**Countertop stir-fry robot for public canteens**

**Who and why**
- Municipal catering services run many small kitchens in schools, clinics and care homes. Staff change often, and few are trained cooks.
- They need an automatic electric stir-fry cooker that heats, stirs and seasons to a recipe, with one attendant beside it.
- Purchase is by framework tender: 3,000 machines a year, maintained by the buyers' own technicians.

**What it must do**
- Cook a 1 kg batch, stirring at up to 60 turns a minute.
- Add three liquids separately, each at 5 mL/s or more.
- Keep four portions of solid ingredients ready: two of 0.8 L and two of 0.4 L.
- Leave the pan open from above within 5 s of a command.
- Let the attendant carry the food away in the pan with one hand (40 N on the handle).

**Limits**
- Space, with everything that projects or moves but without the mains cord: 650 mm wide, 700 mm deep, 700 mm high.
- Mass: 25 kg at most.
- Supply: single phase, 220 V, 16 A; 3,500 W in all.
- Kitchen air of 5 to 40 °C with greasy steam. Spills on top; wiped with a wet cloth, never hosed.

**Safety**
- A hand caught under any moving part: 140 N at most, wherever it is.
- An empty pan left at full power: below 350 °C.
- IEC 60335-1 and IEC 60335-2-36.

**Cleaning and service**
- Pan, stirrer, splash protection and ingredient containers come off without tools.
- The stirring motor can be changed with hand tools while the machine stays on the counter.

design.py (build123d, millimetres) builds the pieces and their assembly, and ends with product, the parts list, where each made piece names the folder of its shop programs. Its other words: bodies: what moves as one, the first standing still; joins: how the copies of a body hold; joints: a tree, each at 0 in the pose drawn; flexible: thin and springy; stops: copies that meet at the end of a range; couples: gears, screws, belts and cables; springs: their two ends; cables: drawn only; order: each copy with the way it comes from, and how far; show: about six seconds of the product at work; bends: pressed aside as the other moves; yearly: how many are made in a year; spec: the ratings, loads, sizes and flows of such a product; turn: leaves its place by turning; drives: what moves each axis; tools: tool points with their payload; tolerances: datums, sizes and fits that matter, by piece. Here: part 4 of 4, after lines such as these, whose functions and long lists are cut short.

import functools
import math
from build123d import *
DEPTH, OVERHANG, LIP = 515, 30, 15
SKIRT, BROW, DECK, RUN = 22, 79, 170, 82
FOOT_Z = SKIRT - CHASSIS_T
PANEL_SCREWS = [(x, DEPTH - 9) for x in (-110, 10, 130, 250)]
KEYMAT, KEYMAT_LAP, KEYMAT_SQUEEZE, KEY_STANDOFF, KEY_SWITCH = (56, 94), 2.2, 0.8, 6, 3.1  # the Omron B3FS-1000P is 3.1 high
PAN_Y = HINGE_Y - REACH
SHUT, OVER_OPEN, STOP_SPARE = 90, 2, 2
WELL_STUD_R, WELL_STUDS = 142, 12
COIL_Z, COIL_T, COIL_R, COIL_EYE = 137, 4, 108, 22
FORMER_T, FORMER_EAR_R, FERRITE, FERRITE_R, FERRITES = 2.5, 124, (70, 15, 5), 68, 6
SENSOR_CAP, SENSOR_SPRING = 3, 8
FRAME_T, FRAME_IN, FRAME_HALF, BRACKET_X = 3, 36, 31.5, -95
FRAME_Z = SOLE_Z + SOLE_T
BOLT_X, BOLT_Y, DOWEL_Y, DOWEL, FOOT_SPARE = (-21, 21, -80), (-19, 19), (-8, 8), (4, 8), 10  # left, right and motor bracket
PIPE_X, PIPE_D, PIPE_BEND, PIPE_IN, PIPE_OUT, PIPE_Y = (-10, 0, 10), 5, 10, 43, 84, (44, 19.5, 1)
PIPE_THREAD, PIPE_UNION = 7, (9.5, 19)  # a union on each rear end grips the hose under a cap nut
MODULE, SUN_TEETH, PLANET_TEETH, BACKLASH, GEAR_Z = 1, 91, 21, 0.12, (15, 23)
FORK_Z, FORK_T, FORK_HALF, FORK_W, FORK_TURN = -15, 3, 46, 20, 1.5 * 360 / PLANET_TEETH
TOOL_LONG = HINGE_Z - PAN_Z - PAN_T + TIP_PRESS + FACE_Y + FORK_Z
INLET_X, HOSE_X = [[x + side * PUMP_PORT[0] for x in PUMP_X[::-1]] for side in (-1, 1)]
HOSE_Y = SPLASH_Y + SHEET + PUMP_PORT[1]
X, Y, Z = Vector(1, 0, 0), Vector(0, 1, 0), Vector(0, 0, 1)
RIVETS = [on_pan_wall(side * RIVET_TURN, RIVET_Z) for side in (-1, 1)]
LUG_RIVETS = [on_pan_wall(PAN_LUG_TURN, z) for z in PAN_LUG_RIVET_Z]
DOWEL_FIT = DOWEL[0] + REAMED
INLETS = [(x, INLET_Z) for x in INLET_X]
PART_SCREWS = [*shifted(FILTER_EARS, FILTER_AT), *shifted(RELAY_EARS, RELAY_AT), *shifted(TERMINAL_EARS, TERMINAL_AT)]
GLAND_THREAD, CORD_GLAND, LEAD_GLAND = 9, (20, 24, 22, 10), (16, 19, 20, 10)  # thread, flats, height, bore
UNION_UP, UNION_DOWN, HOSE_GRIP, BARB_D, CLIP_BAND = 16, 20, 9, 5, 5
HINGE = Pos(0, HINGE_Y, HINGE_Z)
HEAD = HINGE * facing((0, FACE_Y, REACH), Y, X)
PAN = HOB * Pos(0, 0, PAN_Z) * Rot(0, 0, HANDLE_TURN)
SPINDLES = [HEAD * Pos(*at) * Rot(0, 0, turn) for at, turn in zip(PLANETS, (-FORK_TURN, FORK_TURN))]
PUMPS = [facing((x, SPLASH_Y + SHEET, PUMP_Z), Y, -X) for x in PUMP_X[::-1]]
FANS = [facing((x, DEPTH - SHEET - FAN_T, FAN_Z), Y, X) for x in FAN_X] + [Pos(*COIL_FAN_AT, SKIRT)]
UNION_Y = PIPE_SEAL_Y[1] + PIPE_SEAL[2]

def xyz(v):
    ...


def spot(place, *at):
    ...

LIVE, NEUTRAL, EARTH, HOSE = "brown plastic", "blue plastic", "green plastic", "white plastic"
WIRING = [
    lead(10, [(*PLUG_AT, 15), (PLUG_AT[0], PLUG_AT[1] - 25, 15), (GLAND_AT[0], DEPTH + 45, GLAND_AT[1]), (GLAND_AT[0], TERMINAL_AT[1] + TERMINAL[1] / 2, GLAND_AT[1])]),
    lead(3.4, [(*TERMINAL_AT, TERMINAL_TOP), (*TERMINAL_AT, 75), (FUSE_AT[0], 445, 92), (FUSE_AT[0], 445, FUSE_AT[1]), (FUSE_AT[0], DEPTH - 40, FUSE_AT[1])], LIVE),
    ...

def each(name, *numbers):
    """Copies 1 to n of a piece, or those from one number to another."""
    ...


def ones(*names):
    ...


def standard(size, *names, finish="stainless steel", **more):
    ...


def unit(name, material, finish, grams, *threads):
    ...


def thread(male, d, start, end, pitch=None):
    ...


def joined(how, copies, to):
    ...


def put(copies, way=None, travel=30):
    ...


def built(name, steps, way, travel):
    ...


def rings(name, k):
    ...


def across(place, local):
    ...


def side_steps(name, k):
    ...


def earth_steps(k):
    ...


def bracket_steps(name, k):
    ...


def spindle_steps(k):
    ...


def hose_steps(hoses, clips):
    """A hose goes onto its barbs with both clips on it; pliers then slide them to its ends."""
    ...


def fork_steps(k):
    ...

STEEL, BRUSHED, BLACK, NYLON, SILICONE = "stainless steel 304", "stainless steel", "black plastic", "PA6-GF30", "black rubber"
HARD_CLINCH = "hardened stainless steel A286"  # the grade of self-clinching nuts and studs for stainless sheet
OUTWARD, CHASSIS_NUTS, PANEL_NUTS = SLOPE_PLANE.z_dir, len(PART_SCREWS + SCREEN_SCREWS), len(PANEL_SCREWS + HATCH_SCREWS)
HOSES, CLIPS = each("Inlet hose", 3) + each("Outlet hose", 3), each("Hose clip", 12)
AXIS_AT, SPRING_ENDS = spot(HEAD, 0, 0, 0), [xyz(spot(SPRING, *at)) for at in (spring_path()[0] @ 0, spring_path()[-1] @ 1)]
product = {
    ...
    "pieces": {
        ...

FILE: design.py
        "Lead gland": unit("split cable gland M16 x 1.5 with slit insert, for leads with plugs", "PA6", BLACK, 6,
                           thread(True, LEAD_GLAND[0], (0, 0, 0), (0, 0, -GLAND_THREAD), 1.5)),
        "Mains plug": unit("mains plug with earth, 220 V 16 A", "PVC", BLACK, 60),
        "Earth lug": unit("ring terminal M4, 2.5 mm2", "copper", "chrome", 1),
        "Hose union": unit("bulkhead hose union M8 with barb and cap nut, for 4 x 6 hose", STEEL, BRUSHED, 11, thread(True, 8, (0, 0, 0), (0, 0, -8))),
        "Pipe union": unit("hose union M5 female with knurled cap nut, for 4 x 6 hose", STEEL, BRUSHED, 7, thread(False, PIPE_D, (0, 0, 0), (0, 0, PIPE_THREAD))),
        "Hose clip": {**unit("spring band hose clip for 6 to 7 mm", "stainless spring steel 301", BRUSHED, 0.6), "flexible": True},
        **{name: {"bought": "silicone hose 4 x 6, food grade, cut to length", "material": "silicone", "finish": HOSE} for name in ("Inlet hose", "Outlet hose")},
        "Foot": unit("rubber machine foot, 36 across, with M8 stud", "rubber", SILICONE, 32, thread(True, 8, (0, 0, FOOT_Z), (0, 0, FOOT_Z + 12))),
        "Bracket spacer": unit("spacer washer 5.3 x 9 x 1.6", STEEL, BRUSHED, 0.5),
        "Spring post": unit("spacer sleeve 4.3 x 7 x 18", STEEL, BRUSHED, 3.5),
        "Fork washer": unit("ribbed lock washer DIN 9250 S5, 5.3 x 9 x 0.6", STEEL, BRUSHED, 0.2),
        "Lock washer": unit("toothed lock washer DIN 6798 A 4.3", STEEL, BRUSHED, 0.1),
        "Post washer": unit("wide washer ISO 7093, 4.3 x 12 x 1", STEEL, BRUSHED, 1),
        "Grease screen": unit("fan filter guard 120 mm with washable mesh", "PP", BLACK, 16),
        "Fan screen": unit("fan filter guard 92 mm with washable mesh", "PP", BLACK, 11),
        "Weld standoff": unit("tapped weld stud ISO 13918 IT, M3, 6 x 6", STEEL, BRUSHED, 1.2, thread(False, 3, (0, 0, KEY_STANDOFF), (0, 0, 0.6))),
        "Lift seal": unit("rotary shaft seal 12 x 22 x 5", "rubber NBR", SILICONE, 2),
        "Stirrer seal": unit("rotary shaft seal 10 x 22 x 6", "rubber FKM", "brown rubber", 3),
        "Spindle seal": unit("rotary shaft seal 10 x 19 x 4", "rubber FKM", "brown rubber", 1.5),
        "Stop pin": unit("hardened dowel pin ISO 8734 8 m6 x 45", "bearing steel 100Cr6", "steel", 18),
        "Block key": unit("parallel key DIN 6885 A 4 x 4 x 25", "steel C45", "steel", 3),
        "Coupling key": unit("parallel key DIN 6885 A 4 x 4 x 12", "steel C45", "steel", 1),

        **standard("BEARING 6001", "Lift bearing inner", "Lift bearing outer"),
        **standard("BEARING 6000", "Stirrer bearing inner", "Stirrer bearing outer"),
        **standard("BEARING 698", "Spindle bearing inner", "Spindle bearing outer"),
        **standard("ISO7380 M3x6", "Key board screw", "Cover screw", "Controller screw", "Inverter screw", "Supply screw", "Pump screw", "Motor cover screw", "Flange screw"),
        **standard("ISO7380 M3x8", "Shell screw"),
        **standard("ISO7380 M4x6", "Hatch screw", "Duct screw"),
        **standard("ISO7380 M4x8", "Rear screw", "Panel screw", "Chassis screw", "Screen screw", "Ear screw"),
        **standard("ISO7380 M4x25", "Post screw"),
        **standard("ISO7380 M5x10", "Fork screw"),
        **standard("ISO7380 M5x16", "Bush screw"),
        **standard("ISO4762 M3x8", "Housing screw", "Sun screw"),
        **standard("ISO4762 M3x10", "Transistor screw"),
        **standard("ISO4762 M4x10", "Lift motor screw", "Sink screw"),
        **standard("ISO4762 M4x40", "Stirrer motor screw"),
        **standard("ISO4762 M5x16", "Sole bolt"),
        **standard("ISO4017 M5x35", "Stop screw"),
        **standard("ISO10642 M6x16", "Bracket bolt"),
        **standard("ISO10642 M5x16", "Plate screw"),
        **standard("ISO4026 M5x10", "Coupling screw", "Block screw"),
        **standard("TAPPING 2.9x9.5", "Cap screw"),
        **standard("TAPPING 3.5x9.5", "Former screw"),
        **standard("TAPPING 4.8x13", "Fan screw"),
        **standard("ISO2338 4x8", "Bracket dowel"),
        **standard("ISO4032 M4", "Well nut", "Earth nut"),
        **standard("ISO4032 M8", "Foot nut"),
        **standard("ISO4035 M8", "Union nut"),
        **standard("ISO4035 M12x1", "Fuse nut"),
        **standard("ISO7089 M4", "Well washer"),
        **standard("CLINCH M3", "Pump nut", material=HARD_CLINCH),
        **standard("CLINCH M4", "Floor nut", "Rear nut", "Panel nut", "Chassis nut", material=HARD_CLINCH),
        **standard("CLINCH M5", "Beam nut", material=HARD_CLINCH),
        **standard("CLINCH M6", "Bracket nut"),
        **standard("STANDOFF M3x8", "Controller standoff"),
        **standard("STANDOFF M3x12", "Inverter standoff"),
        **standard("STUD M4x12", "Earth stud", "Well stud", material=HARD_CLINCH),
        **standard("ISO4035 M4", "Post nut"),
        **standard("ISO4035 M5", "Stop nut"),
        "Nut O-ring": {"bought": "ORING 15x1.5", "material": "rubber FKM", "finish": SILICONE},
        **standard("DIN6799 8", "Lift clip"),
        **standard("DIN6799 7", "Stirrer clip"),
        **standard("DIN6799 5", "Planet clip"),
        **standard("RIVET 4x4", "Pan rivet"),
        **standard("MAGNET 5x2", "Arm magnet", "Index magnet", finish="chrome"),
    },
    "bodies": {
        "base": ones("Top shell"),
        "arm": [*ones("Lift shaft", "Block key", "Coupling key", "Lift clip", "Dog shim", "Lift dog", "Slip coupling", "Lift output", "Arm block", "Block screw", "Stop pin",
                      "Arm plate", "Head hub", "Stirrer motor", "Motor cover", "Head housing", "Index Hall switch", "Sun gear", "Stirrer seal", "Left arm shell",
                      "Right arm shell", "Arm magnet", "Splash ring"),
                *each("Lift bearing inner", 2), *each("Coupling screw", 2), *each("Dog bush", 2), *each("Bush screw", 2), *each("Plate screw", 3),
                *each("Stirrer bearing outer", 2), *each("Stirrer motor screw", 4), *each("Motor cover screw", 2), *each("Housing screw", 3), *each("Sun screw", 4),
                *each("Nozzle pipe", 3), *each("Pipe union", 3), *each("Pipe seal", 2), *each("Shell screw", 4)],
        "carrier": [*ones("Carrier", "Carrier hub", "Rim seal", "Stirrer shaft", "Stirrer output", "Stirrer clip", "Nut O-ring", "Carrier nut", "Index magnet"),
                    *each("Stirrer bearing inner", 2), *each("Spindle bearing outer", 4), *each("Spindle seal", 2)],
        **{f"fork {k}": [*[f"{name}-{k}" for name in ("Spindle", "Planet gear", "Planet clip", "Fork", "Fork clip", "Fork washer", "Fork screw")],
                         *each("Spindle bearing inner", 2 * k - 1, 2 * k), *each("Fork tip", 2 * k - 1, 2 * k)] for k in (1, 2)},
        **{f"pump rotor {k}": [f"Pump rotor-{k}"] for k in (1, 2, 3)},
        **{f"impeller {k}": [f"Fan impeller-{k}"] for k in (1, 2, 3)},
    },
    "joins": [
        *joined("weld", [*ones("Left side", "Right side", "Cheek", "Hinge beam", "Pan catch"), *each("Weld standoff", 4)], ones("Top shell")),
        *joined("weld", ones("Left side", "Right side"), ones("Hinge beam")),
        ["Splash wall-1", "Rear panel-1", "weld"],
        ["Pan base-1", "Pan-1", "weld"],
        ["Stop lug-1", "Right bracket-1", "weld"],
        # Self-clinching studs, nuts and standoffs hold by the sheet that flows into their undercut; they stand in plain holes of their own size
        *joined("press", each("Well stud", WELL_STUDS), ones("Top shell")),
        *joined("press", each("Floor nut", 6), ones("Left side", "Right side")),
        *joined("press", each("Rear nut", 4), ones("Left side", "Right side")),
        *joined("press", each("Bracket nut", 6), ones("Left bracket", "Right bracket", "Motor bracket")),
        *joined("press", each("Beam nut", 4), ones("Hinge beam")),
        *joined("press", each("Panel nut", PANEL_NUTS), ones("Rear panel")),
        *joined("press", each("Bracket dowel", 6), ones("Sole plate")),
        *joined("press", each("Earth stud", 3), ones("Chassis", "Rear panel", "Hinge beam")),
        *joined("press", each("Controller standoff", 5) + each("Inverter standoff", 4) + each("Chassis nut", CHASSIS_NUTS), ones("Chassis")),
        *joined("press", each("Pump nut", 6), ones("Splash wall")),
        *joined("press", each("Lift bearing outer", 2), each("Bearing housing", 2)),
        *joined("press", each("Lift seal", 2), each("Bearing housing", 2)),
        *joined("press", each("Stirrer bearing outer", 2), ones("Head hub")),
        *joined("press", [*each("Spindle bearing outer", 4), *each("Spindle seal", 2), "Rim seal-1"], ones("Carrier")),
        *joined("press", ones("Glass seal", "Hob glass"), ones("Hob well", "Glass seal")),
        *joined("press", ones("Stop pin", "Stirrer seal"), ones("Arm block", "Sun gear")),
        *joined("press", HOSES, each("Pump", 3) * 2),
        *joined("press", HOSES, each("Hose union", 4, 6) + each("Hose union", 3)),
        *joined("clamp", CLIPS, HOSES),
        *[[seal, pipe, "press"] for seal in each("Pipe seal", 2) for pipe in each("Nozzle pipe", 3)],
        *joined("snap", [*ones("Lift clip", "Stirrer clip"), *each("Planet clip", 2)], [*ones("Lift shaft", "Stirrer shaft"), *each("Spindle", 2)]),
        ["Mains switch-1", "Rear panel-1", "snap"],
        ["Splash ring-1", "Head housing-1", "snap"],  # a bayonet: the lugs carry the ring, and the detent only keeps it from turning
        *joined("glue", ones("Display", "Key panel"), ones("Top shell")),  # bonded all round, which seals them
        *joined("glue", ["Induction coil-1", *each("Ferrite bar", FERRITES)], ones("Coil former")),
        *joined("glue", ones("Mica sheet", "Arm magnet", "Index magnet", "Index Hall switch"), ones("Induction coil", "Left arm shell", "Carrier", "Head housing")),
        *joined("glue", ["Mains filter-1", *each("Filter terminal", 2)], ones("Filter potting")),  # potted by the filter's maker
        *joined("overmould", each("Fork tip", 4), each("Fork", 2)),
        *joined("overmould", ones("Handle grip", "Thumb pad"), ones("Pan handle")),
        ["Carrier-1", "Carrier hub-1", "overmould"],
        # The pan's lug lies in the deck's catch with 0.5 of play a side, and the pan lifts straight off
        *joined("rests", ones("Pan base", "Tray"), ones("Hob glass", "Top shell")),
        *joined("rests", each("Large box", 2) + each("Narrow box", 2), ones("Tray")),
    ],
    "joints": [
        {"name": "lift", "type": "hinge", "on": "base", "moves": "arm", "at": xyz(HINGE.position), "axis": xyz(X), "range": [-OVER_OPEN, SHUT]},
        {"name": "stir", "type": "hinge", "on": "arm", "moves": "carrier", "at": xyz(AXIS_AT), "axis": xyz(Y)},
        *[{"name": f"spindle {k}", "type": "hinge", "on": "carrier", "moves": f"fork {k}", "at": xyz(place.position), "axis": xyz(Y)} for k, place in enumerate(SPINDLES, 1)],
        *[{"name": f"pump {k}", "type": "hinge", "on": "base", "moves": f"pump rotor {k}", "at": xyz(place.position), "axis": xyz(Y)} for k, place in enumerate(PUMPS, 1)],
        *[{"name": f"fan {k}", "type": "hinge", "on": "base", "moves": f"impeller {k}", "at": xyz(place.position), "axis": xyz(across(place, Z))} for k, place in enumerate(FANS, 1)],
    ],
    "stops": [{"joint": "lift", "at": SHUT, "between": ["Stop pin-1", "Stop screw-1"]}],  # a sixth of a turn of the screw moves the blades 1 mm
    "couples": [{"follows": f"spindle {k}", "drive": "stir", "ratio": SUN_TEETH / PLANET_TEETH, "between": [f"Planet gear-{k}", "Sun gear-1"]} for k in (1, 2)],
    "bends": [[tip, "Pan-1"] for tip in each("Fork tip", 4)],
    "drives": [
        # The self-locking worm keeps the head from sinking; there is no separate brake
        {"joint": "lift", "by": ones("Lift motor", "Lift output"), "rated": 8, "peak": 12, "speed": 30, "brake": True},
        {"joint": "stir", "by": ones("Stirrer motor", "Stirrer output"), "rated": 3.5, "peak": 7, "speed": 360},
        *[{"joint": f"pump {k}", "by": [f"Pump-{k}", f"Pump rotor-{k}"], "rated": 0.15, "peak": 0.4, "speed": 1800} for k in (1, 2, 3)],
        *[{"joint": f"fan {k}", "by": [f"Fan frame-{k}", f"Fan impeller-{k}"], "rated": 0.005, "peak": 0.01, "speed": 18000} for k in (1, 2, 3)],
    ],
    "tools": [{"on": "Carrier-1", "at": xyz(spot(HEAD, 0, 0, FORK_Z - TOOL_LONG)), "payload_kg": 1}],  # the batch: the forks push it round, and the pan bears its weight
    "springs": [
        {"copy": "Lift spring-1", "from": ["arm", SPRING_ENDS[0]], "to": ["base", SPRING_ENDS[1]]},
        {"copy": "Sensor spring-1", "from": ["base", [0, PAN_Y, COIL_Z]], "to": ["base", [0, PAN_Y, COIL_Z + SENSOR_SPRING]]},
    ],
    # Rails
    #   220 V 16 A:  plug, 3 x 2.5 mm2 cord, terminal block, 20 A fuse in the live core, two-pole switch, filter;
    #                from there the power relay and inverter (14.5 A, two 4 mm2 litz leads to the coil) and the 24 V supply (1.2 A). Earth: chassis, rear panel, shell.
    #   24 V 14.6 A: power supply to the controller (4 x 1 mm2, Mini-Fit); with every load at its limit at once, 9.9 A.
    #                6.3 A fuse: logic, fans and, through relay K1, the motor rail (5.5 A in all).   5 A fuse: through relay K2, the stirrer.
    #   5 V 1 A:     the controller's converter: microcontroller, display (0.6 A), keys, Hall switches.
    # Loads and inputs; only leads that do the same job share a kind of socket
    #   lift motor (1 A; limited to 1.5 A opening and 0.5 A closing, and read by the microcontroller): bridge driver, 2 x 0.5 mm2, VH; its worm is the brake.
    #   stirrer (2.2 A, limited to 4.4 A): its own driver; flat cable, 2 x 0.5 mm2 with speed, direction and pulse cores, Micro-Fit (5 A), plugged at the motor too.
    #   three pumps (0.35 A, limited to 1 A): a bridge driver each, 2 x 0.25 mm2.   three fans (0.17 A): one transistor, 2 x 0.14 mm2.
    #   open, shut and index Hall switches: inputs, 3 x 0.14 mm2. The shut switch also works K2, so the forks have no power while the head is up.
    #   pan sensor: analogue input, and its cut-out in the power relay's coil circuit, 4 x 0.14 mm2. Dry at full power, the pan is at 290 C when it opens.
    #   power relay coil (0.08 A): on the motor rail, through a transistor.   inverter: two optocouplers over an 8 mm gap, 4 x 0.14 mm2.   display: serial, 4 x 0.25 mm2.
    #   keys: resistor ladder, with a core each for start and stop. Stop clears a latch that drops K1, and with it K2, lift, pumps and heat;
    #         only the start key sets it again. The fans run on, to cool coil and inverter.
    "cables": WIRING,
    # The fixed screws of hinge, arm and head go in with food-grade threadlocker, and gears and lift spring get food-grade grease; carrier nut and fork screws go in dry.
    # The leads are laid with their parts, and those of the shell are plugged in with the chassis 160 below it. None has a step of its own
    "order": [
        put("Top shell-1"),
        put(each("Well stud", WELL_STUDS), Z),
        put("Pan catch-1", Z),
        *built("beam", [put("Hinge beam-1"), put(each("Beam nut", 4), -Z, 10), *earth_steps(2)], -Z, 160),
        *built("left side", side_steps("Left side", 0), -X, 40),
        *built("right side", side_steps("Right side", 1), X, 40),
        put("Cheek-1", -Y, 100),
        put(each("Weld standoff", 4), -OUTWARD, 160),
        put(ones("Display", "Key panel"), OUTWARD),
        put("Keymat-1", -OUTWARD, 220),
        put("Key board-1", -OUTWARD, 220),
        put(each("Key board screw", 4), -OUTWARD, 160),
        {"group": "hob", "steps": [
            put("Hob well-1"), put("Glass seal-1", Z), put("Hob glass-1", Z), put("Pan seat-1", Z),
            *built("coil", [put("Coil former-1"), put("Induction coil-1", Z), put("Mica sheet-1", Z), put(each("Ferrite bar", FERRITES), -Z), put("Sensor spring-1", Z),
                            put("Pan sensor-1", Z)], -Z, 30),
            put(each("Former screw", 3), -Z)]},
        {"put": ["@hob"], "path": [xyz(-Z * 60), xyz(X * 40), xyz(-Z * 100)]},
        put(each("Well washer", WELL_STUDS), -Z, 160),
        put(each("Well nut", WELL_STUDS), -Z, 160),
        put(each("Hose union", 3), Z),
        put(each("Union nut", 3), -Z, 160),
        put("Hinge gasket-1", Z),
        put(each("Bracket spacer", 4), Z),
        *built("arm", [
            put("Head hub-1"), put(rings("Stirrer bearing", 2), -Y), put(rings("Stirrer bearing", 1), -Y), put("Stirrer shaft-1", Y, 60), put("Stirrer clip-1", Z, 40),
            put("Arm plate-1", Y), put(ones("Stirrer motor", "Stirrer output"), Y), put(each("Stirrer motor screw", 4), -Y, 70),
            *built("housing", [put("Head housing-1"), put("Index Hall switch-1", Y)], -Y, 50),
            put(each("Housing screw", 3), -Y, 50),
            *built("sun", [put("Sun gear-1"), put("Stirrer seal-1", -Y)], -Y, 40),
            put(each("Sun screw", 4), -Y, 40),
            *built("block", [put("Arm block-1"), *built("lift shaft", [put("Lift shaft-1"), put("Block key-1", Y)], -X, 90), put("Block screw-1", Y), put("Stop pin-1", X)], -Y, 60),
            put(each("Plate screw", 3), Y),
            put(each("Nozzle pipe", 3), -Y, 80), put("Pipe seal-1", -Y, 50), put("Pipe seal-2", Y),
            *built("left shell", [put("Left arm shell-1"), put("Arm magnet-1", -X)], -X, 90),
            put("Right arm shell-1", X, 90), put(each("Shell screw", 2), -X, 70), put(each("Shell screw", 3, 4), X, 70),
            put(each("Pipe union", 3), Y), put("Motor cover-1", Y, 80), put(each("Motor cover screw", 2), Y),
            *built("left bracket", bracket_steps("Left bracket", 0), -X, 80),
            *built("right bracket", bracket_steps("Right bracket", 1), X, 80),
            put("Lift clip-1", -Z, 120), put("Stop screw-1", Z, 40), put("Stop nut-1", -Z, 10),
            put("Lift spring-1", X, 40), put("Spring post-1", X), put("Post washer-1", X), put("Post screw-1", X), put("Post nut-1", -X, 8),
            put("Dog shim-1", -X), put("Coupling key-1", Y, 50), put("Lift dog-1", -X), put("Coupling screw-2", Y, 40),
            *built("lift drive", [put("Motor bracket-1"), put(each("Bracket nut", 5, 6), Z, 10), put(ones("Lift motor", "Lift output"), -X, 40),
                                  put(each("Lift motor screw", 4), X, 50), put("Slip coupling-1", X), put("Coupling screw-1", Y, 40),
                                  put(each("Dog bush", 2), X), put(each("Bush screw", 2), X)], -X, 50),
            *built("sole", [put("Sole plate-1"), put(each("Bracket dowel", 6), Z, 10), put(each("Lead gland", 2), Z)], -Z, 30),
            put(each("Bracket bolt", 6), -Z)], Z, 30),
        put(each("Sole bolt", 4), Z, 25),
        put("Left cover-1", -X, 150), put(each("Cover screw", 2), -X, 80),
        put("Right cover-1", X, 120), put(each("Cover screw", 3, 4), X, 80),
        put("Cover cap-1", X), put(each("Cap screw", 2), X),
        *built("carrier", [put("Carrier hub-1"), put("Carrier-1", Y), put("Rim seal-1", Y), put("Index magnet-1", Y), *spindle_steps(1), *spindle_steps(2)], -Y, 50),
        put("Nut O-ring-1", -Y), put("Carrier nut-1", -Y),
        *built("chassis", [
            put("Chassis-1"), put(each("Controller standoff", 5) + each("Inverter standoff", 4) + each("Chassis nut", len(PART_SCREWS)), -Z),
            put(each("Chassis nut", len(PART_SCREWS) + 1, CHASSIS_NUTS), Z), *earth_steps(0),
            put([*each("Foot", 4), *ones("Grease screen", "Fan screen")], -Z), put(each("Foot nut", 4), Z), put(["Fan frame-3", "Fan impeller-3"], Z),
            put(each("Screen screw", 4) + each("Fan screw", 5, 8), -Z),
            put(ones("Controller board", "Heat sink", "Power supply", "Power relay", "Terminal block"), Z, 120),
            put([*ones("Mains filter", "Filter potting"), *each("Filter terminal", 2)], Z, 120),
            put(each("Sink screw", 2) + each("Supply screw", 2), -Z),
            put(ones("Inverter", "Air duct"), Z, 120), put(each("Transistor screw", 3), X),
            put(each("Controller screw", 5) + each("Inverter screw", 4) + each("Duct screw", 2) + each("Ear screw", 6), Z, 120),
            *built("rear panel", [
                put("Rear panel-1"), put(each("Panel nut", len(PANEL_SCREWS)), Z, 10), put(each("Panel nut", len(PANEL_SCREWS) + 1, PANEL_NUTS), -Y, 10), *earth_steps(1),
                put(each("Hose union", 4, 6), Y, 50), put(each("Union nut", 4, 6), -Y, 50),
                *built("tub", [put("Splash wall-1"), put(each("Pump nut", 6), -Y)], -Y, 60),
                *[put([f"Pump-{k}", f"Pump rotor-{k}"], Y, 120) for k in (1, 2, 3)], put(each("Pump screw", 6), Y, 70),
                *hose_steps(HOSES[:3], CLIPS[:6]),
                *[put([f"Fan frame-{k}", f"Fan impeller-{k}"], -Y) for k in (1, 2)], put(each("Fan screw", 4), Y, 40),
                put(ones("Cord gland", "Fuse holder", "Mains switch"), Y, 50), put(ones("Gland nut", "Fuse nut"), -Y, 50)], Y, 120),
            put(each("Panel screw", len(PANEL_SCREWS)), -Z)], -Z, 160),
        put(each("Chassis screw", 6), -Z),
        put(each("Rear screw", 4), Y, 40),
        *hose_steps(HOSES[3:], CLIPS[6:]),  # through the hatch
        put("Pump hatch-1", Y),
        put(each("Hatch screw", 4), Y),
        put("Mains plug-1", Z),
        {"put": ["Splash ring-1"], "turn": {"at": xyz(AXIS_AT), "axis": xyz(Y), "angle": 90}, "from": xyz(-Y), "travel": 60},
        *fork_steps(1), *fork_steps(2),
        *built("pan", [
            put("Pan-1"), put("Pan core-1", -Z), put("Pan base-1", -Z),
            *built("handle", [put("Pan handle-1"), put(ones("Handle grip", "Thumb pad"), Z)], across(PAN, X), 30),
            put("Pan lug-1", across(PAN * LUG_RIVETS[0], Z)),
            *[put(f"Pan rivet-{k}", across(PAN * place, Z), 12) for k, place in enumerate(RIVETS + LUG_RIVETS, 1)]], Z, 60),
        put("Tray-1", Z),
        put(each("Large box", 2) + each("Narrow box", 2), Z, 40),
    ],
    # A bracket is measured from what locates it: the foot's underside, the dowel hole and the slot's flank
    "tolerances": {name: {"datums": [xyz((x, 0, FRAME_Z)), xyz((x, DOWEL_Y[0], FRAME_Z + FRAME_T / 2)), xyz((x + DOWEL_FIT / 2, DOWEL_Y[1], FRAME_Z + FRAME_T / 2))]}
                   for name, x in zip(("Left bracket", "Right bracket", "Motor bracket"), BOLT_X)},
    "show": [
        {"move": {"lift": SHUT}, "seconds": 3},
        {"move": {"stir": -360, "pump 1": 1800, "pump 2": 1080, "pump 3": 720, "fan 1": 3600, "fan 2": 3600, "fan 3": 3600}, "seconds": 2, "steady": True},
        {"move": {"lift": 0}, "seconds": 3},
    ],
    "spec": {
        "grams": 17500,
        # About 110 W of loss reach the heat sink; 10 L/s through its hood keep it some 45 K over the room. The floor's fan blows on the coil, which loses 65 W
        "volts": 220, "watts": 3500,
        "loads": [{"on": "Pan handle-1", "newtons": 40, "way": [0, 0, 1]}],  # the pan with 1 kg of food, lifted briskly
        "flows": [{"of": "water", "bar": 1, "in": start, "out": end, "bore": 2.5} for start, end in (
            ([INLETS[0][0], DEPTH + UNION_UP - 1, INLETS[0][1]], [HOSE_X[0], HOSE_Y, DECK + UNION_UP - 1]),
            (xyz(spot(HINGE, PIPE_X[0], UNION_Y + PIPE_UNION[1] - 1, PIPE_IN)), xyz(spot(HINGE, PIPE_X[0], PIPE_Y[2] + 1, PIPE_OUT))))],
    },
}
